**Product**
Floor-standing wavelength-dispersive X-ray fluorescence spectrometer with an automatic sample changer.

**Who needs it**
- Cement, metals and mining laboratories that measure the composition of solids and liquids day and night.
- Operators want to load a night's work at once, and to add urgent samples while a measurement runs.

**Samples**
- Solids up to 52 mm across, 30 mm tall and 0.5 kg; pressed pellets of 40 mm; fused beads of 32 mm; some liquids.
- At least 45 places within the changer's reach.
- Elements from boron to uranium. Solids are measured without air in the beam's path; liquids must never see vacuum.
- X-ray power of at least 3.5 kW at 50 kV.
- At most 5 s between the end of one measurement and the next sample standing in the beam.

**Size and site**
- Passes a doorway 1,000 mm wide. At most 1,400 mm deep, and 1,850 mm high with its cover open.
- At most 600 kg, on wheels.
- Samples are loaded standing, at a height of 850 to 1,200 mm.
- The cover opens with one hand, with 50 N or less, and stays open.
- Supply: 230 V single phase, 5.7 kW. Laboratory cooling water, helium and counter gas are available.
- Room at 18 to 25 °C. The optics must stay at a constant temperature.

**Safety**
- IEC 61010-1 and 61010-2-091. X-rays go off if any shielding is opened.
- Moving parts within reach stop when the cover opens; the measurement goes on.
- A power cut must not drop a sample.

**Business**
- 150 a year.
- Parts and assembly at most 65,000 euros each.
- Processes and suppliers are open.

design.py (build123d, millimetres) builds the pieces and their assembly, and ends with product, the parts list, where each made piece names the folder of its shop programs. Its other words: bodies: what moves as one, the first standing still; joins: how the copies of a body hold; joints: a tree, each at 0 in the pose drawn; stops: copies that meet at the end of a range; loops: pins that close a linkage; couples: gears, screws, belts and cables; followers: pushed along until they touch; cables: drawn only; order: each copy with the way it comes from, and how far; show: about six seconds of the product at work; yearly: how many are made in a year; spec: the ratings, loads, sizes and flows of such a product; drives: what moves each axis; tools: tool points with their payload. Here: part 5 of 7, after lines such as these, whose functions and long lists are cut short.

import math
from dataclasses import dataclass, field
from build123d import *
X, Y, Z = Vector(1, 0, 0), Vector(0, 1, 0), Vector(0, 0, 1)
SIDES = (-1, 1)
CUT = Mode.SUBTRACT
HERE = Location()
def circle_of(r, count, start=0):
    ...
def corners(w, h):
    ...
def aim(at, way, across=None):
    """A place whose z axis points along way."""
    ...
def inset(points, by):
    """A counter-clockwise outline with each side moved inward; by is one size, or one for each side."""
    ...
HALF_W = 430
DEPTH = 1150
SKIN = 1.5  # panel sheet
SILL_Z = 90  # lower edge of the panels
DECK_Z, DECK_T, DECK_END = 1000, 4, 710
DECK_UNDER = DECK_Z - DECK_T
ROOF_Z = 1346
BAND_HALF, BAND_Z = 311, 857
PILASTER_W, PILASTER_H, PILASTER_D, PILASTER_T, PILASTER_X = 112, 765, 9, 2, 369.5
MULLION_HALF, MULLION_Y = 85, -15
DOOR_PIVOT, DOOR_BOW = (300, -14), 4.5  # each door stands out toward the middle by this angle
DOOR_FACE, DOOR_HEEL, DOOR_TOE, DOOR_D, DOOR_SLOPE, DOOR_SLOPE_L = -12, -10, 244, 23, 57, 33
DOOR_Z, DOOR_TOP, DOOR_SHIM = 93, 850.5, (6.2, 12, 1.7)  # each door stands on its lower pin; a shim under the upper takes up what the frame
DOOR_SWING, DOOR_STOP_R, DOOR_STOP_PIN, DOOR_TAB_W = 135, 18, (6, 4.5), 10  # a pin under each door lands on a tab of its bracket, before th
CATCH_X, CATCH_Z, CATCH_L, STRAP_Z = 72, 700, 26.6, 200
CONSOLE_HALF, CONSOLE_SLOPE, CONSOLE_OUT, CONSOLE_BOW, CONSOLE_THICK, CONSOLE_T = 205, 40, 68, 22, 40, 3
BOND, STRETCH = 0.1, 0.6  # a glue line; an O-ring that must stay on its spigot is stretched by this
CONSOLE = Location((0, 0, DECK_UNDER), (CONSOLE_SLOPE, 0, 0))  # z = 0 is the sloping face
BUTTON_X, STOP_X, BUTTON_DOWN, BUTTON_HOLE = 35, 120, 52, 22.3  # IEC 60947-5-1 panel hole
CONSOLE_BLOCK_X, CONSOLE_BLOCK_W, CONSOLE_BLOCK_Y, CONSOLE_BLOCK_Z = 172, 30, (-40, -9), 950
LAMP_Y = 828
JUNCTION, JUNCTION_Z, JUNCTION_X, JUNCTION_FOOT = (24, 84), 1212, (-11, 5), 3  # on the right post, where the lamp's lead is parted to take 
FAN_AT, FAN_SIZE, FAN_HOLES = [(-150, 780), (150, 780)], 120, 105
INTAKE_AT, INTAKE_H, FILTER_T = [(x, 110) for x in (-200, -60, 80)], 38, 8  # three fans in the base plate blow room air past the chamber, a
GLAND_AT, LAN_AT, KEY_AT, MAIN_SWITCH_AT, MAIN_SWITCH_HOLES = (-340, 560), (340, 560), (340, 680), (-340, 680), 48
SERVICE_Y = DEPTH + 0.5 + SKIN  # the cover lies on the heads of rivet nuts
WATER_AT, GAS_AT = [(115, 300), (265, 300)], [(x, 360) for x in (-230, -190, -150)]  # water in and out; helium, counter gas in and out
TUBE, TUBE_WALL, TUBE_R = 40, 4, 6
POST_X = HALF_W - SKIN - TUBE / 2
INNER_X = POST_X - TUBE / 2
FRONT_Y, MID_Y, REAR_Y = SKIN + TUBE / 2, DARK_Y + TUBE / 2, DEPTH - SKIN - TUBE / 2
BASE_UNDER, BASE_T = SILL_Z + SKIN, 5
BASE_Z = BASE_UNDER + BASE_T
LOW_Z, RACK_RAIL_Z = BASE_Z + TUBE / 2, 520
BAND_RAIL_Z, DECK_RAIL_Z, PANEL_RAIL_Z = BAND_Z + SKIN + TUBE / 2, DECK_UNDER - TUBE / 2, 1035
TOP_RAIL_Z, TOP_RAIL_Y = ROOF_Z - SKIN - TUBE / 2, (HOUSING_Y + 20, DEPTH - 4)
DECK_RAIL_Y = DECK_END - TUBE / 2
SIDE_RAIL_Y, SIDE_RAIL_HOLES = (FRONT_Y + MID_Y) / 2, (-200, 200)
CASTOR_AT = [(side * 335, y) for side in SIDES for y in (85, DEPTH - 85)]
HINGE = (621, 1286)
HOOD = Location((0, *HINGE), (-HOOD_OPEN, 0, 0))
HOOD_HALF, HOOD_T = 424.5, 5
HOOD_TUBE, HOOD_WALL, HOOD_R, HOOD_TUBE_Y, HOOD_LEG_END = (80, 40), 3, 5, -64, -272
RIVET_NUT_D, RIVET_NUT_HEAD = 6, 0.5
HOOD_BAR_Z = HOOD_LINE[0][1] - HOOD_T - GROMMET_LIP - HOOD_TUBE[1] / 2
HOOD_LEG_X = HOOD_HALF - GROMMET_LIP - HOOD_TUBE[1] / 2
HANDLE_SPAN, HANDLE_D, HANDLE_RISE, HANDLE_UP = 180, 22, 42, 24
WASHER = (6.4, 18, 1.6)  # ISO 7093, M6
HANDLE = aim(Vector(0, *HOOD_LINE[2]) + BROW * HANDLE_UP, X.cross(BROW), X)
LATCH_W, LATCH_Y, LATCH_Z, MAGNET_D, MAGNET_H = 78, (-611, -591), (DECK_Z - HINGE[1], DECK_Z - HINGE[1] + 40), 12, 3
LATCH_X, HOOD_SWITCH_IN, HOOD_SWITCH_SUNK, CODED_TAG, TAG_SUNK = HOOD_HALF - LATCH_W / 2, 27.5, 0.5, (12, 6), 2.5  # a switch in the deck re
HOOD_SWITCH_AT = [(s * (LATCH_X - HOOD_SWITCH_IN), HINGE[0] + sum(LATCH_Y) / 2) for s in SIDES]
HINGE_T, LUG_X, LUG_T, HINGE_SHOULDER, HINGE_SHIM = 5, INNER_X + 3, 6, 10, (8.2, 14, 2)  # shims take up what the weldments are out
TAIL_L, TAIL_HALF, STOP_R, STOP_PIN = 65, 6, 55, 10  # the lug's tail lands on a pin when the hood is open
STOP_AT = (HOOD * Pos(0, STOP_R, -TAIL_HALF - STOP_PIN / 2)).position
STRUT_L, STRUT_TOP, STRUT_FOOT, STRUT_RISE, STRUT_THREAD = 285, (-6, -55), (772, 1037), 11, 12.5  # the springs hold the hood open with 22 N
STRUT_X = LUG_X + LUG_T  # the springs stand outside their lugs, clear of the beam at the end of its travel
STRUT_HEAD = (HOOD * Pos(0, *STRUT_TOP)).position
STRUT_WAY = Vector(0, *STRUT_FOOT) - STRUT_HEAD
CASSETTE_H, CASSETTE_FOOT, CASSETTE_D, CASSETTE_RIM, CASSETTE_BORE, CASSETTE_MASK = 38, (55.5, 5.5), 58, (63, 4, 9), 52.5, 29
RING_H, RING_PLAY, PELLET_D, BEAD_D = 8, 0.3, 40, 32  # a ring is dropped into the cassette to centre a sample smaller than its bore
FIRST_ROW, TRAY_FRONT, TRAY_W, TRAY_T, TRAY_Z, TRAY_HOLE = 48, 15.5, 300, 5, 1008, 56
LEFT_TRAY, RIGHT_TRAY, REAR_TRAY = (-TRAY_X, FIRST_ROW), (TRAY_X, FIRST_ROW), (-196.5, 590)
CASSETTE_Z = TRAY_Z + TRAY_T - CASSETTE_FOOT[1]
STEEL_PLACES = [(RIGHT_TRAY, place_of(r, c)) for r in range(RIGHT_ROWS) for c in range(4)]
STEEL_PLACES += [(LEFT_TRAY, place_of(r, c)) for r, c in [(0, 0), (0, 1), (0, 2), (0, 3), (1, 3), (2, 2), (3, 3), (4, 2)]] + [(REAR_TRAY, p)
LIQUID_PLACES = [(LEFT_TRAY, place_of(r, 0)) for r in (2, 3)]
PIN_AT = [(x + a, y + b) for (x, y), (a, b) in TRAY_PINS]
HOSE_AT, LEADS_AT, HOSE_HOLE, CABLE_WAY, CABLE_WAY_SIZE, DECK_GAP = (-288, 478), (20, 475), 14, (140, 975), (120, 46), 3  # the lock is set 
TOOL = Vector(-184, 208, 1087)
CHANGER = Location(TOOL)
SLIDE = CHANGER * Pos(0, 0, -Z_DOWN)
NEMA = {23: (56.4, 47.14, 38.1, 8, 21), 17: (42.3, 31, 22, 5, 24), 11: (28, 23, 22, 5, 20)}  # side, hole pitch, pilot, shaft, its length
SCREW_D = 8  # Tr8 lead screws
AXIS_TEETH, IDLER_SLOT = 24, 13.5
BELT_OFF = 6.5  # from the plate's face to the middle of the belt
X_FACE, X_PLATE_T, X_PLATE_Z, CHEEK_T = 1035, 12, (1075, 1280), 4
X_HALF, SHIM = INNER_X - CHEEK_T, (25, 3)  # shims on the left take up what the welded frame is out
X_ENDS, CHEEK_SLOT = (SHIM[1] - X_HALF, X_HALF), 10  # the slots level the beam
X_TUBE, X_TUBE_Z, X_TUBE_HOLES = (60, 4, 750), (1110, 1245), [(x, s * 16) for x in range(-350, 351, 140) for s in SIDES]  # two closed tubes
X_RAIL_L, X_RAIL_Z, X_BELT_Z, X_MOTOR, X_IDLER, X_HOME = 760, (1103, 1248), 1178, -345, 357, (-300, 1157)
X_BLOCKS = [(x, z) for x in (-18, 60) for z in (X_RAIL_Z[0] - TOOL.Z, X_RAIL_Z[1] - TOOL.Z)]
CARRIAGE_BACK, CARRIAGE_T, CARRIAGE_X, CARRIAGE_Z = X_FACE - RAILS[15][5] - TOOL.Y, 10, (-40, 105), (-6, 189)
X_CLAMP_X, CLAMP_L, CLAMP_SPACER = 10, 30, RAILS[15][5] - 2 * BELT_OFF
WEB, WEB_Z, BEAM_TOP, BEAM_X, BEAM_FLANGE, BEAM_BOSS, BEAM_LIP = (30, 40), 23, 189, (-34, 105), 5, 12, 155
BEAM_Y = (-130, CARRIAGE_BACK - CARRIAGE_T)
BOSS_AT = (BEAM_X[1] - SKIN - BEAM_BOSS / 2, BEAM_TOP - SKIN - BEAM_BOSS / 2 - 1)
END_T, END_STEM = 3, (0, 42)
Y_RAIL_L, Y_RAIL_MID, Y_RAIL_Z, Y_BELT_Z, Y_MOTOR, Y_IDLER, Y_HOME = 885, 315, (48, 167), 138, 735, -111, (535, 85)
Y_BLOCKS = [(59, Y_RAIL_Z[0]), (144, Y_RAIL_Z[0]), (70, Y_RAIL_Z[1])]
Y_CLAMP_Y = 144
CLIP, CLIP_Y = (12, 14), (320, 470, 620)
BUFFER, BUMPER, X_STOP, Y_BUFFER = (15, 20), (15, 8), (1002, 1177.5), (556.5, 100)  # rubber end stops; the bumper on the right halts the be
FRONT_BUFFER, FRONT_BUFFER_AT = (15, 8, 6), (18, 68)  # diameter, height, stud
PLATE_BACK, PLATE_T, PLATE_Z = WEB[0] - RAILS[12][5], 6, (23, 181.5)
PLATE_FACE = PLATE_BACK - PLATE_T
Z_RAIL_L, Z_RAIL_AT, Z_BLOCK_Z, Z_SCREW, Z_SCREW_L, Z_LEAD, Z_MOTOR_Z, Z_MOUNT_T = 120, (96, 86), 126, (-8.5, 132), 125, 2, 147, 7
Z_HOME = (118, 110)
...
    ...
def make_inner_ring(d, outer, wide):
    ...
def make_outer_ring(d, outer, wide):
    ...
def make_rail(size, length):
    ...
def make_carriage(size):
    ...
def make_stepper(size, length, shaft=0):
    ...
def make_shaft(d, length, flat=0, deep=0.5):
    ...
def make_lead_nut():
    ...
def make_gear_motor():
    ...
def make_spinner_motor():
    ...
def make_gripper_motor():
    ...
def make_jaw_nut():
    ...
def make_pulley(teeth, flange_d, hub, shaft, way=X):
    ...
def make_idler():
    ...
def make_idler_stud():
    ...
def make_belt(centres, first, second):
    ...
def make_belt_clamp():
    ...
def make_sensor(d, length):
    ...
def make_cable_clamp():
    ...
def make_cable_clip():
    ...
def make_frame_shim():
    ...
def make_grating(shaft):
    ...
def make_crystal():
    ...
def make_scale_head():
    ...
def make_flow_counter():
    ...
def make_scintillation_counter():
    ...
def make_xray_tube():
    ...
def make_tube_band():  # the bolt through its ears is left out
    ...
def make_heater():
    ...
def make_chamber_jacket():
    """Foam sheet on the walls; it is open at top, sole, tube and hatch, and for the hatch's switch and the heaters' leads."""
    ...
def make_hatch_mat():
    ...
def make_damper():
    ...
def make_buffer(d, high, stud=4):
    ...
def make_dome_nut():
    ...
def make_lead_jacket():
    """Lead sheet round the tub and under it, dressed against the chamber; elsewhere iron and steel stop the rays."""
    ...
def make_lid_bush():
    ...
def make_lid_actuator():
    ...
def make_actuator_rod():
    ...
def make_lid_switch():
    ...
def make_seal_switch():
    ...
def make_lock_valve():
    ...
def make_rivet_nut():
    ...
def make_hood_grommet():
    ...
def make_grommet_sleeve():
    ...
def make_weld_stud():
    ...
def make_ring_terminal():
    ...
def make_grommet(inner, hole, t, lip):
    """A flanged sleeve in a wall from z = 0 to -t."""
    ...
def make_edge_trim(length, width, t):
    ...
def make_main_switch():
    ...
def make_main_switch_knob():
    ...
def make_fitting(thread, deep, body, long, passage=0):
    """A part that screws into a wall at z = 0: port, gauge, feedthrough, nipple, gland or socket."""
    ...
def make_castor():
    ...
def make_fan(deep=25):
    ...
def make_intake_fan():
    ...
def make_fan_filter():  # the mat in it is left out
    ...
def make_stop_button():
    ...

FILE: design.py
def make_stop_collar():
    with BuildPart() as collar:
        turned([(22.2, 0), (60, 0), (60, 2, 0.6), (44, 2), (42, 12, 0.5), (38, 12), (38, 2), (22.2, 2)])
    return collar.part


def make_start_button():
    with BuildPart() as button:
        turned([(0, -40), (21, -40), (21, -14), (22, -14), (22, 0), (32, 0), (32, 6, 1.2), (25, 6), (25, 4), (24, 4), (24, 7, 1), (0, 7)])
    return button.part


def make_key_switch():
    with BuildPart() as switch:
        turned([(0, -40), (21, -40), (21, -14), (22, -14), (22, 0), (29, 0), (29, 8, 1.2), (0, 8)])
        block((-1, 1), (-4, 4), (0, 8), CUT)  # keyway
    return switch.part

def make_lamp():
    with BuildPart() as lamp:
        turned([(0, -18), (22, -18), (22, 0), (80, 0), (80, 14), (8, 59), (0, 59)])
        fillet(lamp.faces().sort_by(Axis.Z)[-1].edges(), 3)
    return lamp.part


def make_junction():
    (d, long), (screw, x) = JUNCTION, JUNCTION_X
    with BuildPart() as junction:
        block((screw - 5, x + d / 4), (-JUNCTION_FOOT, 0), (-10, 10))
        disc(d - 4, (-long / 2, long / 2), [(x, -d / 2)])
        disc(d - 1, (-long / 2, 20 - long / 2), [(x, -d / 2)])  # its cap
        clear(JUNCTION_SCREW, JUNCTION_AT)
    return junction.part


def make_catch():
    with BuildPart() as catch:
        turned([(4, 0), (14, 0), (14, CATCH_L - 7), (20, CATCH_L - 7), (20, CATCH_L), (0, CATCH_L), (0, 9), (4, 9)])
    return catch.part


def make_handle():
    half = HANDLE_SPAN / 2
    with BuildPart() as handle:
        with BuildLine(Plane.XZ) as path:
            FilletPolyline((-half, 0), (-half, HANDLE_RISE), (half, HANDLE_RISE), (half, 0), radius=28)
        with BuildSketch(Plane.XY):
            with Locations((-half, 0)):
                Circle(HANDLE_D / 2)
        sweep(path=path.wire())
        bore(6, (0, 13), [(s * half, 0) for s in SIDES])
    return handle.part


def make_tube_plug():
    h, w = HOOD_TUBE
    with BuildPart() as plug:
        extrude(oblong(Plane.XY, (-w / 2, w / 2), (-h / 2, h / 2), HOOD_R), -3)
        extrude(tube_section(Plane.XY, w - 2 * HOOD_WALL, h - 2 * HOOD_WALL, 1.5, 2), 14)
    return plug.part


def make_hinge_screw():
    with BuildPart() as screw:
        turned([(0, -HINGE_SHOULDER - LUG_T), (6, -HINGE_SHOULDER - LUG_T, 0.6), (6, -HINGE_SHOULDER), (8, -HINGE_SHOULDER), (8, 0), (13, 0), (13, 5.5, 0.5), (0, 5.5)])
        hexagon(4, (2.5, 5.5), CUT)
    return screw.part


def make_hinge_bush():
    with BuildPart() as bush:
        turned([(8.05, -4.75), (10, -4.75), (10, 0), (15, 0), (15, 0.75), (8.05, 0.75)])
    return bush.part


def make_ball_stud():
    with BuildPart() as stud:
        hexagon(8, (0, 3.85))
        disc(5.4, (0, STRUT_RISE))
        disc(6, (-STRUT_THREAD, 0))
        with Locations((0, 0, STRUT_RISE)):
            Sphere(5)
    return stud.part


def ball_socket(x, way):
    with BuildPart() as socket_:
        disc(16, (STRUT_RISE - 3, STRUT_RISE + 7), [(x, 0)])
        fillet(socket_.faces().sort_by(Axis.Z)[-1].edges(), 1.5)
        rod([aim(Vector(x, 0, STRUT_RISE) + way * 6.4, way)], 10, 13.6)
        with Locations((x, 0, STRUT_RISE)):
            Sphere(5.1, mode=CUT)
    return socket_.part


def make_strut_tube():
    with BuildPart() as tube:
        rod([aim((20, 0, STRUT_RISE), X)], 18, 142)
        for end, r in ((0, 3.6), (-1, 1.8)):
            fillet(tube.faces().sort_by(Axis.X)[end].edges(), r)
        with Locations(aim((151.2, 0, STRUT_RISE), X)):
            Torus(9.6, 1.2, mode=CUT)  # rolled in to hold the rod's guide
        drill([(26, 0, STRUT_RISE)], X, 8.2, 126)
        drill([(152, 0, STRUT_RISE)], X, 8, 10)  # the seal grips the rod
        add(ball_socket(0, X))
    return tube.part


def make_strut_rod():
    with BuildPart() as piston:
        rod([aim((STRUT_L - 20, 0, STRUT_RISE), -X)], 8, 137)
        add(ball_socket(STRUT_L, -X))
    return piston.part


def unit_foot(name):
    w, d = UNITS[name][1]
    extrude(oblong(Plane.XY, (-w / 2 - 12, w / 2 + 12), (-d / 2 - 10, d / 2 + 10), 5), FOOT_T)
    bore(FOOT_HOLE, (0, FOOT_T), corners(w, d))


def make_generator():
    with BuildPart() as generator:
        unit_foot("Generator")
        extrude(oblong(Plane.XY, (-220, 220), (-250, 250), 6), 222)
        with Locations((0, -250, 110)), GridLocations(24, 1, 15, 1):
            Box(10, 6, 150, mode=CUT)
        disc(44, (222, 240), [HV_SOCKET])
    return generator.part


def make_vacuum_pump():
    with BuildPart() as pump:
        unit_foot("Chamber pump")
        block((-60, 120), (-45, 45), (0, 30))
        rod([aim((0, 0, 88), X)], 130, 165)
        extrude(oblong(Plane.YZ, (-62, 62), (20, 175), 16), -165)
        block((50, 120), (-35, 35), (140, 178))
        disc(28, (170, 205), [(-30, 0)])
        disc(40, (205, 210), [(-30, 0)])  # KF25
        disc(50, (170, 212), [(-115, 0)])
    return pump.part


def make_water_tank():
    with BuildPart() as tank:
        unit_foot("Water tank")
        extrude(oblong(Plane.XY, (-70, 70), (-105, 105), 20), 200)
        disc(50, (200, 215), [(0, -50)])
        disc(12, (200, 220), [(-25, 70), (25, 70), (-25, 20)])
    return tank.part


def make_water_pump():
    with BuildPart() as pump:
        unit_foot("Water pump")
        block((-40, 40), (-30, 30), (0, 30))
        rod([aim((-55, 0, 62), X)], 84, 130)
        rod([aim((-90, 0, 62), X)], 60, 35)
        disc(12, (62, 112), [(-72, s * 14) for s in SIDES])
    return pump.part


def make_resin_cartridge():
    with BuildPart() as cartridge:
        unit_foot("Resin cartridge")
        turned([(0, 0), (76, 0), (76, 230), (88, 230), (88, 265, 4), (0, 265)])
        disc(12, (265, 285), [(s * 22, 0) for s in SIDES])
    return cartridge.part


def make_heat_exchanger():
    with BuildPart() as exchanger:
        unit_foot("Heat exchanger")
        extrude(oblong(Plane.XY, (-95, 95), (-36, 36), 16), 70)
        disc(12, (70, 95), corners(150, 40))
    return exchanger.part


def make_flow_switch():
    with BuildPart() as switch:
        unit_foot("Flow switch")
        extrude(oblong(Plane.XY, (-32, 32), (-30, 30), 4), 45)
        disc(12, (45, 68), [(-18, 16), (18, 16), (18, -16)])  # from the tube, to the resin, to the tank
        disc(22, (45, 85), [(-15, -14)])
    return switch.part


def make_rack_unit(name):
    w, h, deep = size = RACK_UNITS[name][1]
    with BuildPart() as unit:
        extrude(oblong(Plane.XY, (-w / 2, w / 2), (-h / 2, h / 2), 2), deep)
        extrude(oblong(Plane.XY, (-10, 10), (-h / 2 - 13, h / 2 + 13), 3), 2)
        bore(CLEAR[4], (0, 2), ears(size))
        for s in SIDES:  # terminal rows
            block((4 - w / 2, w / 2 - 4), (s * (h / 2 - 12), s * h / 2), (deep - 10, deep), CUT)
    return unit.part


# ---------------------------------------------------------------- where the pieces stand
HALF_TURN = Location((0, DEPTH, 0), (0, 0, 180))  # about the cabinet's middle
SKIRT_LUGS = [aim(Vector(at) + row.way * SKIN, -row.way, row.way.cross(Z)) for row in SIDE_SKIRT_SCREWS + END_SKIRT_SCREWS for at in row.at]
CROSS_RAILS = [(FRONT_Y, LOW_Z), (MID_Y, LOW_Z), (REAR_Y, LOW_Z), (MID_Y, RACK_RAIL_Z), (FRONT_Y, DECK_RAIL_Z), (MID_Y, DECK_RAIL_Z), (REAR_Y, PANEL_RAIL_Z), (DECK_RAIL_Y, DECK_RAIL_Z), (FRONT_Y, BAND_RAIL_Z)]
CROSS_TURNS = {(FRONT_Y, LOW_Z): (-90, 0, 0), (FRONT_Y, BAND_RAIL_Z): (-90, 0, 0), (FRONT_Y, DECK_RAIL_Z): (0, 0, 180)}  # so that their holes face the screws
DOORS = [Location((s * DOOR_PIVOT[0], DOOR_PIVOT[1], 0), (0, 0, s * DOOR_BOW)) for s in SIDES]
DOOR_PINS = [aim((s * DOOR_PIVOT[0], DOOR_PIVOT[1], z), way, X) for z, way in ((BAND_Z - 3, -Z), (BASE_UNDER, Z)) for s in SIDES]
STRUTS = [aim((s * STRUT_X, STRUT_HEAD.Y, STRUT_HEAD.Z), X * s, STRUT_WAY) for s in SIDES]
STRUT_ENDS = [at * Location((STRUT_WAY.length, 0, 0), (0, 0, 180)) for at in STRUTS]
LATCHES = [HOOD * Location((s * LATCH_X, sum(LATCH_Y) / 2), 90 - 90 * s) * Pos(0, -sum(LATCH_Y) / 2) for s in SIDES]
HOOD_SWITCHES = [Pos(*at, DECK_Z - HOOD_SWITCH_SUNK) for at in HOOD_SWITCH_AT]
BUTTONS = [CONSOLE * Pos(x, -BUTTON_DOWN) for x in (BUTTON_X, STOP_X)]
LAMP = Pos(0, LAMP_Y, ROOF_Z)
GLAND, LAN, KEY, MAIN_SWITCH = (aim((x, DEPTH, z), Y, X) for x, z in (GLAND_AT, LAN_AT, KEY_AT, MAIN_SWITCH_AT))
WATER_PORTS, GAS_PORTS = ([aim((x, DEPTH, z), Y, X) for x, z in places] for places in (WATER_AT, GAS_AT))
EARTHS = [  # frame, rear panel, optics, and both ends of each door's strap; x along the wire
    aim((-350, 900, BASE_Z), Z, Y), aim((-345, DEPTH - SKIN, 470), -Y, X), OPTICS * aim((60, OPTICS_BACK, -190), Y, -X),
    *[aim((s * INNER_X, FRONT_Y, STRAP_Z), X * -s, Z) for s in SIDES], *[at * aim((-s * 25, DOOR_FACE + SKIN, STRAP_Z), Y, Z) for s, at in zip(SIDES, DOORS)],
]
HOOD_FIXINGS = [at for row in (*CHEEK_SCREWS, SHELL_SCREWS) for at in row.places()]
X_IDLER_AT, Y_IDLER_AT = aim((X_IDLER, X_FACE, X_BELT_Z), -Y, X), CHANGER * aim((WEB[0], Y_IDLER, Y_BELT_Z), -X, Y)
X_CLAMP_AT = CHANGER * aim((X_CLAMP_X, CARRIAGE_BACK + CLAMP_SPACER, X_CLAMP_Z), Y, -X)
Y_CLAMP_AT = CHANGER * aim((PLATE_BACK, Y_CLAMP_Y, Y_CLAMP_Z), X, Y)
Z_MOTOR_AT = CHANGER * aim((*Z_SCREW, Z_MOTOR_Z), -Z, X)
CLIPS = [CHANGER * Pos(BOSS_AT[0], y, BEAM_TOP - SKIN - BEAM_BOSS - 2) for y in CLIP_Y]
JAW_MOTOR_AT = SLIDE * aim((0, JAW_MOTOR_Y[0], JAW_SCREW_Z), -Y, X)
AT_PORT, AT_SAMPLE, AT_LID, AT_SPINNER = (LOADER * Pos(*p) for p in (PORT, SAMPLE, LID_PIVOT, SPINNER))
LIFT_MOTOR_AT = AT_PORT * Pos(0, 0, LIFT_MOTOR_Z)
GONIOMETER = OPTICS * AXLE
SMALL_MOTORS = [OPTICS * at for at in (*CHANGERS.values(), CRYSTAL_MOTOR)]  # filter, aperture, collimator, crystal
SMALL_CASES = [at * Rot(0, 0, turn) for at, turn in zip(SMALL_MOTORS, (180, 180, 0, 0))]  # their sockets face away from the beam
DRUM_BACK = SMALL_MOTORS[3] * Pos(0, 0, CARRIER_Z[1] - CRYSTAL_DRUM_Z[1])
DETENT = DRUM_BACK * Pos(-DETENT_R, 0, -0.01 - math.sqrt(DETENT_BALL**2 - DETENT_D**2) / 2)  # the ball's centre, seated in its hole
FILTER_HOME = SMALL_MOTORS[0] * Pos(*FILTER_INDEX, FILTER_OFF - FILTER_GAP)
INDEX_SENSORS = [OPTICS * CHANGERS[name] * Pos(0, y, (DRUM_OFF if name == "collimator" else WHEEL_OFF) - SENSOR_GAP) for name, y in INDEX_Y.items()]
SCALE_HEAD_AT = OPTICS * CRYSTAL_ARM * Pos(CRYSTAL_R - SCALE_R, 0, CARRIER_Z[0])
ON_DRUM = [SMALL_MOTORS[3] * Rot(0, 0, 360 / CRYSTALS * k) * Pos(CRYSTAL[2] / 2 - CRYSTAL_R, 0, CARRIER_Z[1]) for k in range(CRYSTALS)]
ON_WHEEL = [SMALL_MOTORS[0] * Pos(x, y, FILTER_OFF + WHEEL_T) for x, y in circle_of(FILTER_R, FILTERS, 180)[1:]]
IN_DRUM = [SMALL_MOTORS[2] * Rot(0, 0, 90 * k) * Pos(COLLIMATOR_R, 0, DRUM_OFF) for k in range(len(BLADE_GAPS))]
DRUM_PAIR = [SMALL_MOTORS[2] * Pos(0, 0, DRUM_BEARING_Z + k * INNER_BEARING[2]) for k in (0, 1)]
OUTER_PAIR = [GONIOMETER * Pos(0, 0, OUTER_AT + k * OUTER_BEARING[2]) for k in (0, 1)]
INNER_PAIR = [GONIOMETER * Pos(0, 0, z) for z in (INNER_AT, HOLLOW_END - INNER_BEARING[2])]
SEAT_BEARINGS = [at * Pos(0, 0, TURRET_Z[1] - SEAT_BEARING[2]) for at in (AT_PORT, AT_SAMPLE)]
HUB_BEARING = LOADER * Pos(0, 0, HUB_TOP - TURRET_BEARING[2])
FEEDTHROUGHS, BIAS_PORTS, GAS_UNIONS, (PUMP_PORT, GAUGE_PORT, VENT_PORT, OUTLET_PORT, PROBE) = ([OPTICS * aim((x, OPTICS_BACK, z), Y, X) for x, z in places] for places in (FEEDTHROUGH_AT, BIAS_PORT_AT, GAS_UNION_AT, (PUMP_PORT_AT, GAUGE_AT, VENT_AT, OUTLET_AT, PROBE_AT)))
HEATERS = [OPTICS * Rot(0, 180 - 45 * s, 0) * Pos(0, CHAMBER_Y[1], (ROOM + ROOM_CORNER) / math.sqrt(2) + CHAMBER_WALL) * Rot(CHAMBER_DRAFT, 0, 0) * Pos(0, HEATER_Y - CHAMBER_Y[1], 0) for s in SIDES]
LEVELS = [OPTICS * Pos(x, y, SOLE_Z) for x, y in LEVEL_AT]
LEVEL_NUT_Z = (-LEVEL_GAP, -LEVEL_GAP - TUBE_WALL - NUT_12[2], -WASHER_12[2] - NUT_12[2], SOLE_T + WASHER_12[2])  # on the rail and in it, under the sole plate and on it
GUARD_SEATS = [  # hatch, tube, both doors: the front of the wall that holds each switch, the wall's thickness, and how far the switch stands out
    *[(at * aim((0, 0, SWITCH_UP), Y, X), SWITCH_T, SWITCH_REACH) for at in SWITCH_BRACKETS],
    *[(aim((s * CATCH_X, MULLION_Y, DOOR_SWITCH_Z), -Y, Z), SKIN, DOOR_SWITCH_REACH) for s in SIDES],
]
GUARDS = [at * Pos(0, 0, reach) for at, _, reach in GUARD_SEATS]
LIFT_HOME = AT_PORT * aim((LIFT_SENSOR_X, LIFT_BRACKET_Y[0], YOKE_Z), -Y, X)
SEAL_SWITCH_AT = AT_PORT * Pos(0, SEAL_SWITCH_Y, TUB_Z[0] - GUIDE_T + SEAL_PRESS - SEAL_PLUNGER[1] - LIFT_STROKE)
LID_ACTUATOR = LOADER * Pos(*ACTUATOR_AT, LID_MOTOR_Z)
NIPPLE = AT_PORT * Rot(0, 0, NIPPLE_WAY) * aim((TOWER_FLAT, 0, LINE_Z), X, Z)
AT_MANIFOLD = LOADER * MANIFOLD
LOCK_VALVE, LOCK_GAUGE, LOCK_OUTLET = (AT_MANIFOLD * at for at in (aim((VALVE_X, 0, FLAT_FLOOR), -Z, X), aim((LOCK_GAUGE_X, -MANIFOLD_W / 2, LINE_Z), -Y, X), aim((MANIFOLD_END, 0, LINE_Z), X, Y)))
STANDS = {name: Pos(*at, BASE_Z + DAMPER[1] * (name in PUMPS)) for name, (at, _) in UNITS.items()}
IN_TRAYS = [[Pos(tray_at[0] + x, tray_at[1] + y, CASSETTE_Z) for tray_at, (x, y) in places] for places in (STEEL_PLACES, LIQUID_PLACES)]
MEASURED, CARRIED = AT_SAMPLE * Pos(0, 0, -1), SLIDE * Pos(0, 0, -CASSETTE_H)

def fasteners(piece):
    rows = [row for row in FASTENERS if row.piece == piece]
    shape = make_fastener(rows[0])
    return [place * shape for row in rows for place in row.places()]


def copies(shape, places):
    return [place * shape for place in places]


if __name__ == "__main__":
    assembly = Compound(children=[
        make_base_plate(),  # Base plate-1
        *copies(make_front_post(), [Pos(s * POST_X, FRONT_Y, BASE_Z) for s in SIDES]),  # Front post
        *copies(make_tall_post(), [Location((s * POST_X, y, BASE_Z), (0, 0, 90 - 90 * s)) for y in (MID_Y, REAR_Y) for s in SIDES]),  # Tall post
        *copies(make_cross_rail(), [Location((0, y, z), CROSS_TURNS.get((y, z), (0, 0, 0))) for y, z in CROSS_RAILS]),  # Cross rail
        *copies(make_side_rail(), [Pos(s * POST_X, SIDE_RAIL_Y, z) for z in (LOW_Z, CHAMBER_RAIL_Z, DECK_RAIL_Z - SKIN) for s in SIDES]),  # Side rail
        *copies(make_short_rail(), [Pos(s * POST_X, (MID_Y + REAR_Y) / 2, LOW_Z) for s in SIDES]),  # Short rail
        *copies(make_chamber_rail(), [Pos(0, CRYSTAL_AT.Y + y, CHAMBER_RAIL_Z) for _, y in LEVEL_AT[1:]]),  # Chamber rail
        Pos(-POST_X, 0, TOP_RAIL_Z) * make_left_top_rail(),  # Left top rail-1
        Pos(POST_X, 0, TOP_RAIL_Z) * make_right_top_rail(),  # Right top rail-1
        *copies(make_strut_lug(), [Pos(x, *STRUT_FOOT) for x in (-LUG_X - LUG_T, LUG_X)]),  # Strut lug
        *copies(make_skirt_lug(), SKIRT_LUGS),  # Skirt lug
        *copies(make_castor(), [Location((x, y, 0), (0, 0, 180 * (y > DEPTH / 2))) for x, y in CASTOR_AT]),  # Castor
        *copies(make_nut(12, 18, 10.8), [Pos(x, y, BASE_Z) for x, y in CASTOR_AT]),  # Castor nut
        *copies(make_side_skirt(), [HALF_TURN, HERE]),  # Side skirt
        make_end_skirt(),  # End skirt-1
        HALF_TURN * make_rear_skirt(),  # Rear skirt-1
        make_left_side_panel(),  # Left side panel-1
        make_right_side_panel(),  # Right side panel-1
        *copies(make_vent_panel(), [Pos(x, 0, 0) for x in (-HALF_W, HALF_W - SKIN)]),  # Vent panel
        *copies(make_upper_panel(), [Pos(x, 0, 0) for x in (-HALF_W, HALF_W - SKIN)]),  # Upper panel
        make_rear_panel(),  # Rear panel-1
        make_service_cover(),  # Service cover-1
        make_deck(),  # Deck-1
        make_bay_floor(),  # Bay floor-1
        make_front_cover(),  # Front cover-1
        make_rear_cover(),  # Rear cover-1
        make_head_rail(),  # Head rail-1
        make_band(),  # Band-1
        CONSOLE * make_console(),  # Console-1
        *copies(make_console_block(), [Pos(s * CONSOLE_BLOCK_X, 0, CONSOLE_BLOCK_Z) for s in SIDES]),  # Console block
        *copies(make_console_bracket(), [Pos(s * CONSOLE_BLOCK_X, 0, 0) for s in SIDES]),  # Console bracket
        *copies(make_pilaster(), [aim((s * PILASTER_X, -BOND, (SILL_Z + BAND_Z) / 2), -Y, X) for s in SIDES]),  # Pilaster
        make_mullion(),  # Mullion-1
        DOORS[0] * make_left_door(),  # Left door-1
        DOORS[1] * make_right_door(),  # Right door-1
        DOORS[1] * aim((7, DOOR_FACE, DOOR_Z + 2 * SKIN), -Y, X) * make_blue_strip(),  # Blue strip-1
        *copies(make_door_bracket(), [Location((s * DOOR_PIVOT[0], DOOR_PIVOT[1], z - 1.5 * (1 + s)), (0, 90 - 90 * s, 0)) for z in (BAND_Z, BASE_UNDER) for s in SIDES]),  # Door bracket
        *copies(make_door_pin(), DOOR_PINS),  # Door pin
        *copies(make_washer(*DOOR_SHIM), [at * Pos(0, 0, DOOR_TOP) for at in DOORS]),  # Door shim
        *copies(make_pin(*DOOR_STOP_PIN), [at * Pos(-s * DOOR_STOP_R, 0, DOOR_Z - DOOR_STOP_PIN[1]) for s, at in zip(SIDES, DOORS)]),  # Door stop pin
        *copies(make_catch(), [aim((s * CATCH_X, MULLION_Y, CATCH_Z), -Y) for s in SIDES]),  # Door catch
        BUTTONS[0] * make_start_button(),  # Start button-1
        BUTTONS[1] * make_stop_button(),  # Stop button-1
        BUTTONS[1] * make_stop_collar(),  # Stop collar-1
        LAMP * make_lamp(),  # Warning lamp-1
        JUNCTION_AT * make_junction(),  # Lamp junction-1
        LAN * make_fitting(22, 22, 26, 8),  # LAN socket-1
        KEY * make_key_switch(),  # Key switch-1
        *copies(make_nut(22, 26, 5), [at * Pos(0, 0, -5 - wall) for at, wall in ((BUTTONS[0], CONSOLE_T), (BUTTONS[1], CONSOLE_T), (LAMP, SKIN), (LAN, SKIN), (WATER_PORTS[0], SKIN), (WATER_PORTS[1], SKIN), (KEY, SKIN))]),  # Panel nut
        *copies(make_fitting(22, 22, 26, 30, 10), WATER_PORTS),  # Water connector
        *copies(make_fitting(12, 20, 14, 14, 4), GAS_PORTS),  # Gas connector
        *copies(make_nut(12, 16, 4), [at * Pos(0, 0, -4 - SKIN) for at in GAS_PORTS]),  # Gas connector nut
        MAIN_SWITCH * Pos(0, 0, -SKIN) * make_main_switch(),  # Main switch-1
        MAIN_SWITCH * make_main_switch_knob(),  # Main switch knob-1
        *copies(make_weld_stud(), EARTHS),  # Earth stud
        *copies(make_ring_terminal(), [at * Pos(0, 0, 1) for at in EARTHS]),  # Ring terminal
        *copies(make_nut(5, 8, 4.7, 1.5), [at * Pos(0, 0, 2) for at in EARTHS]),  # Earth nut
        RACK * Location(RACK_WINDOW, 90) * make_edge_trim(*RACK_WINDOW_SIZE, RACK_T),  # Rack trim-1
        Pos(*CABLE_WAY, DECK_UNDER + SKIN) * make_edge_trim(*CABLE_WAY_SIZE, SKIN),  # Floor trim-1
        *copies(make_grommet(8, HOSE_HOLE, DECK_T, 1.5), [Pos(*at, DECK_Z) for at in (HOSE_AT, LEADS_AT)]),  # Hose grommet
        GLAND * make_fitting(25, 10, 28, 30, 14),  # Cable gland-1
        GLAND * Pos(0, 0, -5 - SKIN) * make_nut(25, 30, 5),  # Gland nut-1
        *copies(make_fan(), [aim((x, SERVICE_Y - SKIN, z), -Y, X) for x, z in FAN_AT]),  # Fan
        *copies(make_intake_fan(), [aim((*at, BASE_Z + INTAKE_H), -Z, X) for at in INTAKE_AT]),  # Intake fan
        *copies(make_fan_filter(), [Pos(*at, BASE_UNDER - FILTER_T) for at in INTAKE_AT]),  # Fan filter
        make_lock_box(),  # Lock box-1
        STANDS["Generator"] * make_generator(),  # Generator-1
        *copies(make_vacuum_pump(), [STANDS["Chamber pump"], STANDS["Lock pump"] * Rot(0, 0, -90)]),  # Vacuum pump
        *copies(make_damper(), [Pos(x, y, BASE_Z) for x, y in PUMP_FEET]),  # Damper
        STANDS["Water tank"] * make_water_tank(),  # Water tank-1
        STANDS["Water pump"] * make_water_pump(),  # Water pump-1
        STANDS["Resin cartridge"] * make_resin_cartridge(),  # Resin cartridge-1

        STANDS["Heat exchanger"] * make_heat_exchanger(),  # Heat exchanger-1
        STANDS["Flow switch"] * make_flow_switch(),  # Flow switch-1
        RACK * make_rack_plate(),  # Rack plate-1
        *copies(make_axis_card(), [RACK * Pos(*at, CARD_POST) for at in CARD_AT]),  # Axis card
        RACK * Pos(*RACK_UNITS["Controller"][0]) * make_rack_unit("Controller"),  # Controller-1
        RACK * Pos(*RACK_UNITS["Power supply"][0]) * make_rack_unit("Power supply"),  # Power supply-1
        RACK * Pos(*RACK_UNITS["Valve block"][0]) * make_rack_unit("Valve block"),  # Valve block-1
        RACK * Pos(*RACK_UNITS["Breaker"][0]) * make_rack_unit("Breaker"),  # Breaker-1
        RACK * Pos(*RACK_UNITS["Contactor"][0]) * make_rack_unit("Contactor"),  # Contactor-1
        RACK * Pos(*RACK_UNITS["Safety relay"][0]) * make_rack_unit("Safety relay"),  # Safety relay-1
        RACK * Pos(*RACK_UNITS["Detector supply"][0]) * make_rack_unit("Detector supply"),  # Detector supply-1
        RACK * Pos(*RACK_UNITS["Branch breaker"][0]) * make_rack_unit("Branch breaker"),  # Branch breaker-1
        RACK * Pos(*RACK_UNITS["Earth bar"][0]) * make_rack_unit("Earth bar"),  # Earth bar-1
        RACK * Pos(*RACK_UNITS["Hood relay"][0]) * make_rack_unit("Hood relay"),  # Hood relay-1
        RACK * Pos(*RACK_UNITS["Fuse block"][0]) * make_rack_unit("Fuse block"),  # Fuse block-1
        RACK * Pos(*RACK_UNITS["Interlock relay"][0]) * make_rack_unit("Interlock relay"),  # Interlock relay-1
        RACK * Pos(*RACK_UNITS["Temperature controller"][0]) * make_rack_unit("Temperature controller"),  # Temperature controller-1
        RACK * Pos(*RACK_UNITS["Helium regulator"][0]) * make_rack_unit("Helium regulator"),  # Helium regulator-1
        HOOD * make_hood_shell(),  # Hood shell-1
        *copies(make_hood_cheek(), [HOOD * Pos(x, 0, 0) for x in (-HOOD_HALF - HOOD_T, HOOD_HALF)]),  # Hood cheek
        *copies(make_latch_block(), LATCHES),  # Latch block
        *copies(make_pin(MAGNET_D, MAGNET_H), [at * Pos(0, sum(LATCH_Y) / 2, LATCH_Z[0]) for at in LATCHES]),  # Magnet
        *copies(make_pin(*CODED_TAG), [at * Pos(-HOOD_SWITCH_IN, sum(LATCH_Y) / 2, LATCH_Z[0] + TAG_SUNK) for at in LATCHES]),  # Hood tag
        HOOD * Pos(0, HOOD_TUBE_Y, HOOD_BAR_Z) * make_hood_bar(),  # Hood bar-1
        *copies(make_hood_leg(), [HOOD * Location((s * HOOD_LEG_X, HOOD_TUBE_Y, HOOD_BAR_Z), (0, 0, 90 - 90 * s)) for s in SIDES]),  # Hood leg
        *copies(make_tube_plug(), [HOOD * Pos(s * HOOD_LEG_X, HOOD_TUBE_Y, HOOD_LEG_END) for s in SIDES]),  # Tube plug
        *copies(make_hood_lug(), [HOOD * Pos(x, 0, 0) for x in (-LUG_X - LUG_T, LUG_X)]),  # Hood lug
        HOOD * HANDLE * make_handle(),  # Handle-1
        *copies(make_washer(*WASHER), [at * Pos(0, 0, -WASHER[2]) for at in HANDLE_SCREWS.places()]),  # Handle washer
        *copies(make_rivet_nut(), [at * Pos(0, 0, -HOOD_GRIP - RIVET_NUT_HEAD) for at in HOOD_FIXINGS] + [at * Pos(0, 0, -SKIN - RIVET_NUT_HEAD) for at in SERVICE_SCREWS.places()]),  # Rivet nut
        *copies(make_hood_grommet(), [at * Pos(0, 0, -HOOD_PROUD) for at in HOOD_FIXINGS]),  # Hood grommet
        *copies(make_grommet_sleeve(), HOOD_FIXINGS),  # Grommet sleeve
        *copies(make_hinge_plate(), [Pos(x, *HINGE) for x in (-INNER_X, INNER_X - HINGE_T)]),  # Hinge plate
        *copies(make_hinge_bush(), [aim((s * INNER_X, *HINGE), X * s) for s in SIDES]),  # Hinge bush
        *copies(make_hinge_screw(), [aim((s * (LUG_X - HINGE_SHOULDER), *HINGE), X * -s) for s in SIDES]),  # Hinge screw
        *copies(make_washer(*HINGE_SHIM), [aim((s * LUG_X, *HINGE), X * -s) for s in SIDES]),  # Hinge shim
        *copies(make_pin(STOP_PIN, 16), [aim(STOP_AT + X * s * (INNER_X - HINGE_T), X * s) for s in SIDES]),  # Stop pin
        *copies(make_sensor(*GUARD), HOOD_SWITCHES),  # Hood switch
        *copies(make_ball_stud(), STRUTS + STRUT_ENDS),  # Ball stud
        *copies(make_nut(6, 10, 3), [at * Pos(0, 0, -LUG_T - 3) for at in STRUTS + STRUT_ENDS]),  # Ball stud nut
        *copies(make_strut_tube(), STRUTS),  # Strut tube
        *copies(make_strut_rod(), [at * Pos(STRUT_WAY.length - STRUT_L, 0, 0) for at in STRUTS]),  # Strut rod
        Pos(*LEFT_TRAY, TRAY_Z) * make_left_tray(),  # Left tray-1
        Pos(*RIGHT_TRAY, TRAY_Z) * make_right_tray(),  # Right tray-1
        Pos(*REAR_TRAY, TRAY_Z) * make_rear_tray(),  # Rear tray-1
        *copies(make_tray_pin(), [Pos(x, y, DECK_Z) for x, y in PIN_AT]),  # Tray pin
        *copies(make_cassette(), [MEASURED, CARRIED] + IN_TRAYS[0]),  # Cassette
        *copies(make_cassette(), IN_TRAYS[1]),  # Liquid cassette
        *copies(make_pellet_ring(), [at * Pos(0, 0, 1) for at in (MEASURED, CARRIED)]),  # Pellet ring
        IN_TRAYS[0][-1] * Pos(0, 0, 1) * make_bead_ring(),  # Bead ring-1
        AT_SAMPLE * make_pin(PELLET_D, 5),  # Sample-1
        *copies(make_x_cheek(), [Location((X_ENDS[0], 0, sum(X_PLATE_Z)), (0, 180, 0)), Pos(X_HALF, 0, 0)]),  # X cheek
        *copies(make_frame_shim(), [Pos(-INNER_X, y, z) for _, y, z in X_POST_SCREWS[0].at + HEAD_RAIL_SCREWS[0].at]),  # Frame shim
        make_x_plate(),  # X plate-1
        *copies(make_x_tube(), [Pos(0, X_FACE + X_PLATE_T + X_TUBE[0] / 2, z) for z in X_TUBE_Z]),  # X tube
        *copies(make_rail(15, X_RAIL_L), [aim((0, X_FACE, z), -Y, X) for z in X_RAIL_Z]),  # X rail
        *copies(make_carriage(15), [CHANGER * aim((x, X_FACE - TOOL.Y, z), -Y, X) for x, z in X_BLOCKS]),  # X carriage
        *copies(make_stepper(23, 56), [X_MOTOR_AT, Y_MOTOR_AT]),  # Axis motor
        *copies(make_shaft(*NEMA[23][3:], 15), [X_MOTOR_AT, Y_MOTOR_AT]),  # Axis motor shaft
        *copies(make_pulley(AXIS_TEETH, 26, 16, 8), SMALL_PULLEYS.values()),  # Motor pulley
        *copies(make_idler_stud(), [X_IDLER_AT, Y_IDLER_AT]),  # Idler stud
        *copies(make_idler(), [X_IDLER_AT, Y_IDLER_AT]),  # Idler
        aim((X_MOTOR, X_FACE - BELT_OFF, X_BELT_Z), -Y, X) * make_belt(X_IDLER - X_MOTOR, AXIS_TEETH, AXIS_TEETH),  # X belt-1
        Y_IDLER_AT * Pos(0, 0, BELT_OFF) * make_belt(Y_MOTOR - Y_IDLER, AXIS_TEETH, AXIS_TEETH),  # Y belt-1
        *copies(make_belt_clamp(), [X_CLAMP_AT, Y_CLAMP_AT]),  # Belt clamp
        X_CLAMP_AT * make_clamp_spacer(),  # Clamp spacer-1
        *copies(make_sensor(8, 30), [aim((X_HOME[0], X_FACE + 0.5, X_HOME[1]), -Y), CHANGER * aim((PLATE_BACK + 1.5, *Y_HOME), -X), LIFT_HOME * Pos(0, 0, LIFT_BRACKET_Y[0] - YOKE_W / 2 - 1), FILTER_HOME]),  # Home sensor
        *copies(make_sensor(5, 22), [CHANGER * aim((CARRIER_BACK + 1, *Z_HOME), -X)] + INDEX_SENSORS),  # Index sensor
        *copies(make_buffer(*BUFFER), [aim((X_ENDS[0], *X_STOP), X), CHANGER * aim((WEB[0], *Y_BUFFER), -X)]),  # Buffer
        aim((X_HALF, *X_STOP), -X) * make_buffer(*BUMPER),  # Bumper-1
        CHANGER * aim((FRONT_BUFFER_AT[0], BEAM_Y[0], FRONT_BUFFER_AT[1]), Y) * make_buffer(*FRONT_BUFFER),  # Front buffer-1
        CHANGER * aim((FRONT_BUFFER_AT[0], BEAM_Y[0] - END_T, FRONT_BUFFER_AT[1]), -Y) * make_dome_nut(),  # Buffer nut-1
        CHANGER * make_carriage_plate(),  # Carriage plate-1
        CHANGER * make_beam(),  # Beam-1
        CHANGER * make_beam_cover(),  # Beam cover-1
        CHANGER * make_end_plate(),  # End plate-1
        CHANGER * make_cable_tray(),  # Cable tray-1
        CHANGER * make_cable_arm(),  # Cable arm-1
        CHANGER * make_cable_foot(),  # Cable foot-1
        *copies(make_cable_clamp(), FLAT_CLAMPS),  # Cable clamp
        *copies(make_cable_clip(), CLIPS),  # Cable clip
        *copies(make_rail(12, Y_RAIL_L), [CHANGER * aim((WEB[0], Y_RAIL_MID, z), -X, Y) for z in Y_RAIL_Z]),  # Y rail
        *copies(make_carriage(12), [CHANGER * aim((WEB[0], y, z), -X, Y) for y, z in Y_BLOCKS]),  # Y carriage
        CHANGER * make_head_plate(),  # Head plate-1
        CHANGER * make_head_cover(),  # Head cover-1
        CHANGER * aim((PLATE_FACE, *Z_RAIL_AT), -X, Z) * make_rail(9, Z_RAIL_L),  # Z rail-1
        SLIDE * aim((PLATE_FACE, Z_RAIL_AT[0], Z_BLOCK_Z), -X, Z) * make_carriage(9),  # Z carriage-1
        CHANGER * make_z_mount(),  # Z mount-1
        Z_MOTOR_AT * make_stepper(17, 34, SCREW_D),  # Z motor-1
        Z_MOTOR_AT * make_shaft(SCREW_D, Z_SCREW_L),  # Z screw-1
        SLIDE * Pos(*Z_SCREW, LUG_Z[1]) * make_lead_nut(),  # Z nut-1
        SLIDE * make_z_carrier(),  # Z carrier-1
        SLIDE * make_gripper_body(),  # Gripper body-1
        SLIDE * make_gripper_plate(),  # Gripper plate-1
        *copies(make_grommet(3, LEAD_HOLE, 6, 1), [SLIDE * Pos(*LEAD_AT, GRIPPER_Z[1]), SCALE_HEAD_AT * Pos(0, 0, CARRIER_Z[1] - CARRIER_Z[0])]),  # Lead sleeve
        SLIDE * aim(PROBE_TIP, -Z, X) * make_sensor(5, 22),  # Cassette sensor-1
        *copies(make_jaw(), [SLIDE * Rot(0, 0, 180), SLIDE]),  # Jaw
        *copies(make_jaw_nut(), [SLIDE * aim((0, s * JAW_NUT_Y, JAW_SCREW_Z), Y, X) for s in SIDES]),  # Jaw nut
        JAW_MOTOR_AT * make_gripper_motor(),  # Gripper motor-1
        JAW_MOTOR_AT * make_shaft(4, JAW_MOTOR_Y[0] + JAW_NUT_Y + 4),  # Gripper screw-1
        LOADER * make_tub(),  # Tub-1
        LOADER * make_lead_jacket(),  # Lead jacket-1
        *copies(make_pin(*INDEX_PIN), [LOADER * Pos(INDEX_R, 0, TURRET_Z[1] - INDEX_PIN[1])] + [LOADER * Pos(*at, TUB_FLOOR - INDEX_SUNK) for at in INDEX_STOPS]),  # Index pin
        LOADER * make_top_plate(),  # Top plate-1
        LOADER * Pos(*TUB_AT, TUB_Z[1] - CORD_GROOVE[1] + CORD / 2) * make_o_ring(2 * TUB_CORD_R - CORD, CORD),  # Tub seal-1
        AT_SAMPLE * Pos(0, 0, TUB_Z[0] + CORD_GROOVE[1] - CORD / 2) * make_cord(window_line(WINDOW_SEAL)),  # Window seal-1
        AT_PORT * make_tower(),  # Tower-1
        AT_PORT * Pos(0, 0, TOP_Z - 0.75) * make_o_ring(TOWER_PILOT, 2.5),  # Tower seal-1
        AT_PORT * Pos(0, 0, TOWER_TOP - DOVETAIL[2] + DOVETAIL_CORD / 2) * make_o_ring(LID_SEAL, DOVETAIL_CORD),  # Lid seal-1
        AT_PORT * Pos(LID_STOP) * make_pin(*LID_PIN),  # Lid stop pin-1
        *copies(make_fitting(5, 5, 6, 16, 3), [NIPPLE, VENT_PORT]),  # Hose nipple
        AT_MANIFOLD * make_lock_manifold(),  # Lock manifold-1
        AT_MANIFOLD * aim((TOWER_FLAT + LINE_GROOVE[1] - LINE_SEAL[1] / 2, 0, LINE_Z), X) * make_o_ring(*LINE_SEAL),  # Manifold seal-1
        LOCK_VALVE * make_lock_valve(),  # Lock valve-1
        LOCK_GAUGE * make_fitting(5, 5, 12, 34),  # Lock gauge-1
        *copies(make_fitting(*OUTLET), [LOCK_OUTLET, OUTLET_PORT]),  # Outlet valve
        AT_MANIFOLD * make_lid_switch(),  # Lid switch-1
        LOADER * make_turret(),  # Turret-1
        LOADER * make_turret_shaft(),  # Turret shaft-1
        HUB_BEARING * make_outer_ring(*TURRET_BEARING),  # Turret bearing outer-1
        HUB_BEARING * make_inner_ring(*TURRET_BEARING),  # Turret bearing inner-1
        LOADER * aim((0, 0, SEAL_SHOULDER), -Z, X) * make_lip_seal(*TURRET_SEAL),  # Turret seal-1
        *copies(make_outer_ring(*SEAT_BEARING), SEAT_BEARINGS),  # Seat bearing outer
        *copies(make_inner_ring(*SEAT_BEARING), SEAT_BEARINGS),  # Seat bearing inner
        *copies(make_seat_ring(), [AT_PORT, AT_SAMPLE]),  # Seat ring
        *copies(make_pot(), [AT_PORT, AT_SAMPLE]),  # Pot
        *copies(make_o_ring(POT_SEAL, DOVETAIL_CORD), [at * Pos(0, 0, POT_Z[1] - DOVETAIL[2] + DOVETAIL_CORD / 2) for at in (AT_PORT, AT_SAMPLE)]),  # Pot seal
        AT_PORT * make_lift_rod(),  # Lift rod-1
        AT_PORT * Pos(0, 0, LIFT_TOP - DOVETAIL[2] + DOVETAIL_CORD / 2) * make_o_ring(LIFT_SEAL, DOVETAIL_CORD),  # Lift seal-1
        AT_PORT * make_lift_guide(),  # Lift guide-1
        AT_PORT * Pos(0, 0, TUB_Z[0] + 0.75) * make_o_ring(GUIDE_PILOT, 2.5),  # Guide seal-1
        AT_PORT * Pos(0, 0, GUIDE_END + 7.3) * make_o_ring(LIFT_ROD - 0.5, 2.5),  # Rod seal-1
        AT_PORT * Pos(0, 0, LIFT_END - YOKE_T) * make_lift_yoke(),  # Lift yoke-1
        LIFT_MOTOR_AT * make_lift_mount(),  # Lift mount-1
        AT_PORT * make_lift_bracket(),  # Lift bracket-1
        SEAL_SWITCH_AT * make_seal_switch(),  # Seal switch-1
        SEAL_SWITCH_AT * Pos(0, 0, SEAL_PLUNGER[1] - 9) * make_pin(SEAL_PLUNGER[0], 9),  # Seal switch plunger-1
        *copies(make_nut(8, 13, 4), [LIFT_HOME * Pos(0, 0, z) for z in (0, -SWITCH_T - 4)] + [AT_PORT * Pos(0, SEAL_SWITCH_Y, LIFT_END + z) for z in (0, -YOKE_T - 4)]),  # Sensor nut
        LIFT_MOTOR_AT * make_stepper(23, 56),  # Lift motor-1
        LIFT_MOTOR_AT * make_shaft(SCREW_D, LIFT_SCREW_L),  # Lift screw-1
        AT_PORT * aim((0, 0, LIFT_END - YOKE_T), -Z, X) * make_lead_nut(),  # Lift nut-1
        *copies(make_motor_mount(), [GEAR_MOTORS[0], *GEAR_MOTORS[2:]]),  # Motor mount
        *copies(make_gear_motor(), GEAR_MOTORS[:2]),  # Gear motor
        *copies(make_shaft(8, 20, 15, 1), GEAR_MOTORS[:2]),  # Gear motor shaft
        *copies(make_gear_motor(), GEAR_MOTORS[2:]),  # Servo motor
        *copies(make_shaft(8, 20, 15, 1), GEAR_MOTORS[2:]),  # Servo motor shaft
        GEAR_MOTORS[1] * make_lid_yoke(),  # Lid yoke-1
        LID_ACTUATOR * make_lid_actuator(),  # Lid actuator-1
        LID_ACTUATOR * make_actuator_rod(),  # Lid actuator rod-1
        AT_LID * Pos(0, 0, TOP_Z) * make_lid_bush(),  # Lid bush-1
        AT_LID * make_lid_hub(),  # Lid hub-1
        AT_LID * Pos(0, 0, LID_HUB_Z[1]) * make_lid_arm(),  # Lid arm-1
        AT_PORT * make_lid(),  # Lid-1
        AT_PORT * Pos(0, 0, LID_TOP) * make_washer(*LID_WASHER),  # Lid washer-1
        AT_SPINNER * Pos(0, 0, SPINNER_Z) * make_spinner_plate(),  # Spinner plate-1
        AT_SPINNER * Pos(0, 0, SPINNER_Z) * make_spinner_motor(),  # Spinner motor-1
        AT_SPINNER * Pos(0, 0, SPINNER_Z) * make_shaft(4, 20, 10),  # Spinner shaft-1
        AT_SPINNER * Pos(0, 0, TYRE_Z) * make_spinner_wheel(),  # Spinner wheel-1
        AT_SPINNER * Pos(0, 0, TYRE_Z) * make_o_ring(2 * WHEEL_R - 6, 3),  # Spinner tyre-1
        OPTICS * make_chamber(),  # Chamber-1
        OPTICS * make_sole_plate(),  # Sole plate-1

        *copies(make_stud(*LEVEL_STUD[:2]), [at * Pos(0, 0, LEVEL_STUD[1] - LEVEL_GAP - LEVEL_STUD[2]) for at in LEVELS]),  # Levelling stud
        *copies(make_nut(*NUT_12), [at * Pos(0, 0, z) for z in LEVEL_NUT_Z for at in LEVELS]),  # Levelling nut
        *copies(make_washer(*WASHER_12), [at * Pos(0, 0, z) for z in (-WASHER_12[2], SOLE_T) for at in LEVELS]),  # Levelling washer
        OPTICS * HATCH * make_hatch_cover(),  # Hatch cover-1
        OPTICS * HATCH * Pos(0, 0, CORD_GROOVE[1] - CORD / 2) * make_cord(*hatch_line(HATCH_CORD)),  # Hatch seal-1
        *copies(make_heater(), HEATERS),  # Heater
        OPTICS * make_chamber_jacket(),  # Chamber jacket-1
        OPTICS * HATCH * make_hatch_mat(),  # Hatch mat-1
        *copies(make_pull_dowel(), [OPTICS * aim((x, CHAMBER_Y[1] - RIM_DOWEL[2], z), Y) for x, z in RIM_DOWELS]),  # Plate dowel
        *copies(make_pin(*RIM_DOWEL[:2]), [AT_SAMPLE * Pos(x, y, TUB_Z[0] - RIM_DOWEL[2]) for x, y in WINDOW_DOWELS]),  # Chamber dowel
        *copies(make_switch_bracket(), SWITCH_BRACKETS),  # Switch bracket
        *copies(make_sensor(*GUARD), GUARDS),  # Guard switch
        *copies(make_nut(*GUARD_NUT), [at * Pos(0, 0, z) for at, wall, _ in GUARD_SEATS for z in (0, -wall - GUARD_NUT[2])]),  # Guard nut
        OPTICS * make_optics_plate(),  # Optics plate-1
        OPTICS * aim((0, CHAMBER_Y[1] + CORD_GROOVE[1] - CORD / 2, 0), -Y, X) * make_cord(inset(ROOM_LINE, -CORD_OFF)),  # Chamber seal-1
        *copies(make_fitting(24, 18, 34, 28), FEEDTHROUGHS),  # Feedthrough
        *copies(make_fitting(12, 18, 14, 22), BIAS_PORTS),  # Bias feedthrough
        *copies(make_fitting(12, 18, 14, 18, 2), GAS_UNIONS),  # Gas feedthrough
        PROBE * make_fitting(8, 8, 10, 24),  # Temperature probe-1
        PUMP_PORT * make_fitting(24, 14, 56, 90, 19),  # Pump valve-1
        GAUGE_PORT * make_fitting(16, 12, 30, 70),  # Vacuum gauge-1
        OPTICS * XRAY * make_xray_tube(),  # X-ray tube-1
        OPTICS * XRAY * Pos(0, 0, SWITCH_UP) * make_tube_band(),  # Tube band-1
        OPTICS * XRAY * Pos(0, 0, 0.75) * make_o_ring(70, 2.5),  # Tube seal-1
        GONIOMETER * make_goniometer_housing(),  # Goniometer housing-1
        GONIOMETER * Pos(0, 0, CHAMBER_Y[1] + 7.7) * make_o_ring(HOUSING_D - 4, 2.5),  # Housing seal-1
        GONIOMETER * Pos(0, 0, HOUSING_END) * make_bearing_cap(),  # Bearing cap-1
        GONIOMETER * Pos(0, 0, CHAMBER_Y[1] + 3) * make_lip_seal(*OUTER_SEAL),  # Outer seal-1
        GONIOMETER * Pos(0, 0, INNER_AT - 8) * make_lip_seal(*INNER_SEAL),  # Inner seal-1
        *copies(make_outer_ring(*OUTER_BEARING), OUTER_PAIR),  # Detector bearing outer
        *copies(make_inner_ring(*OUTER_BEARING), OUTER_PAIR),  # Detector bearing inner
        *copies(make_outer_ring(*INNER_BEARING), INNER_PAIR),  # Crystal bearing outer
        *copies(make_inner_ring(*INNER_BEARING), INNER_PAIR),  # Crystal bearing inner
        GONIOMETER * Pos(0, 0, INNER_AT + INNER_BEARING[2]) * make_bearing_spacer(),  # Bearing spacer-1
        GONIOMETER * Pos(0, 0, INNER_AT + INNER_BEARING[2]) * make_inner_spacer(),  # Inner spacer-1
        GONIOMETER * Pos(0, 0, HOLLOW_END) * make_snap_ring(),  # Snap ring-1
        GONIOMETER * Pos(0, 0, HOUSING_END) * make_washer(*NUT_RING),  # Nut ring-1
        GONIOMETER * Pos(0, 0, HOUSING_END + NUT_RING[2]) * make_lock_nut(OUTER_BEARING[0], *OUTER_NUT),  # Detector lock nut-1
        GONIOMETER * Pos(0, 0, HOLLOW_END) * make_lock_nut(INNER_BEARING[0], *INNER_NUT),  # Crystal lock nut-1
        OPTICS * DETECTOR_ARM * make_detector_shaft(),  # Detector shaft-1
        OPTICS * DETECTOR_ARM * make_detector_arm(),  # Detector arm-1
        *copies(make_pin(*COUNTER_DOWEL), [OPTICS * DETECTOR_ARM * Pos(*at, ARM_Z[0] - COUNTER_DOWEL[1] / 2) for at in ARM_DOWELS]),  # Counter dowel
        COUNTERS[0] * make_flow_counter(),  # Flow counter-1
        COUNTERS[1] * make_scintillation_counter(),  # Scintillation counter-1
        OPTICS * CRYSTAL_ARM * make_crystal_shaft(),  # Crystal shaft-1
        OPTICS * CRYSTAL_ARM * make_crystal_carrier(),  # Crystal carrier-1
        SMALL_MOTORS[3] * make_crystal_drum(),  # Crystal drum-1
        ON_DRUM[0] * make_crystal(),  # Crystal LiF200-1
        ON_DRUM[1] * make_crystal(),  # Crystal LiF220-1
        ON_DRUM[2] * make_crystal(),  # Crystal LiF420-1
        ON_DRUM[3] * make_crystal(),  # Crystal Ge-1
        ON_DRUM[4] * make_crystal(),  # Crystal InSb-1
        ON_DRUM[5] * make_crystal(),  # Crystal PET-1
        ON_DRUM[6] * make_crystal(),  # Crystal WSi-1
        ON_DRUM[7] * make_crystal(),  # Crystal CrSc-1
        ON_DRUM[8] * make_crystal(),  # Crystal NiC-1
        DRUM_BACK * Pos(0, 0, -DRUM_SCALE[2]) * make_washer(*DRUM_SCALE),  # Drum scale-1
        SCALE_HEAD_AT * make_scale_head(),  # Scale head-1
        GONIOMETER * Pos(0, 0, GRATING_AT[0]) * make_grating(SHAFT_ENDS["detector arm"]),  # Detector grating-1
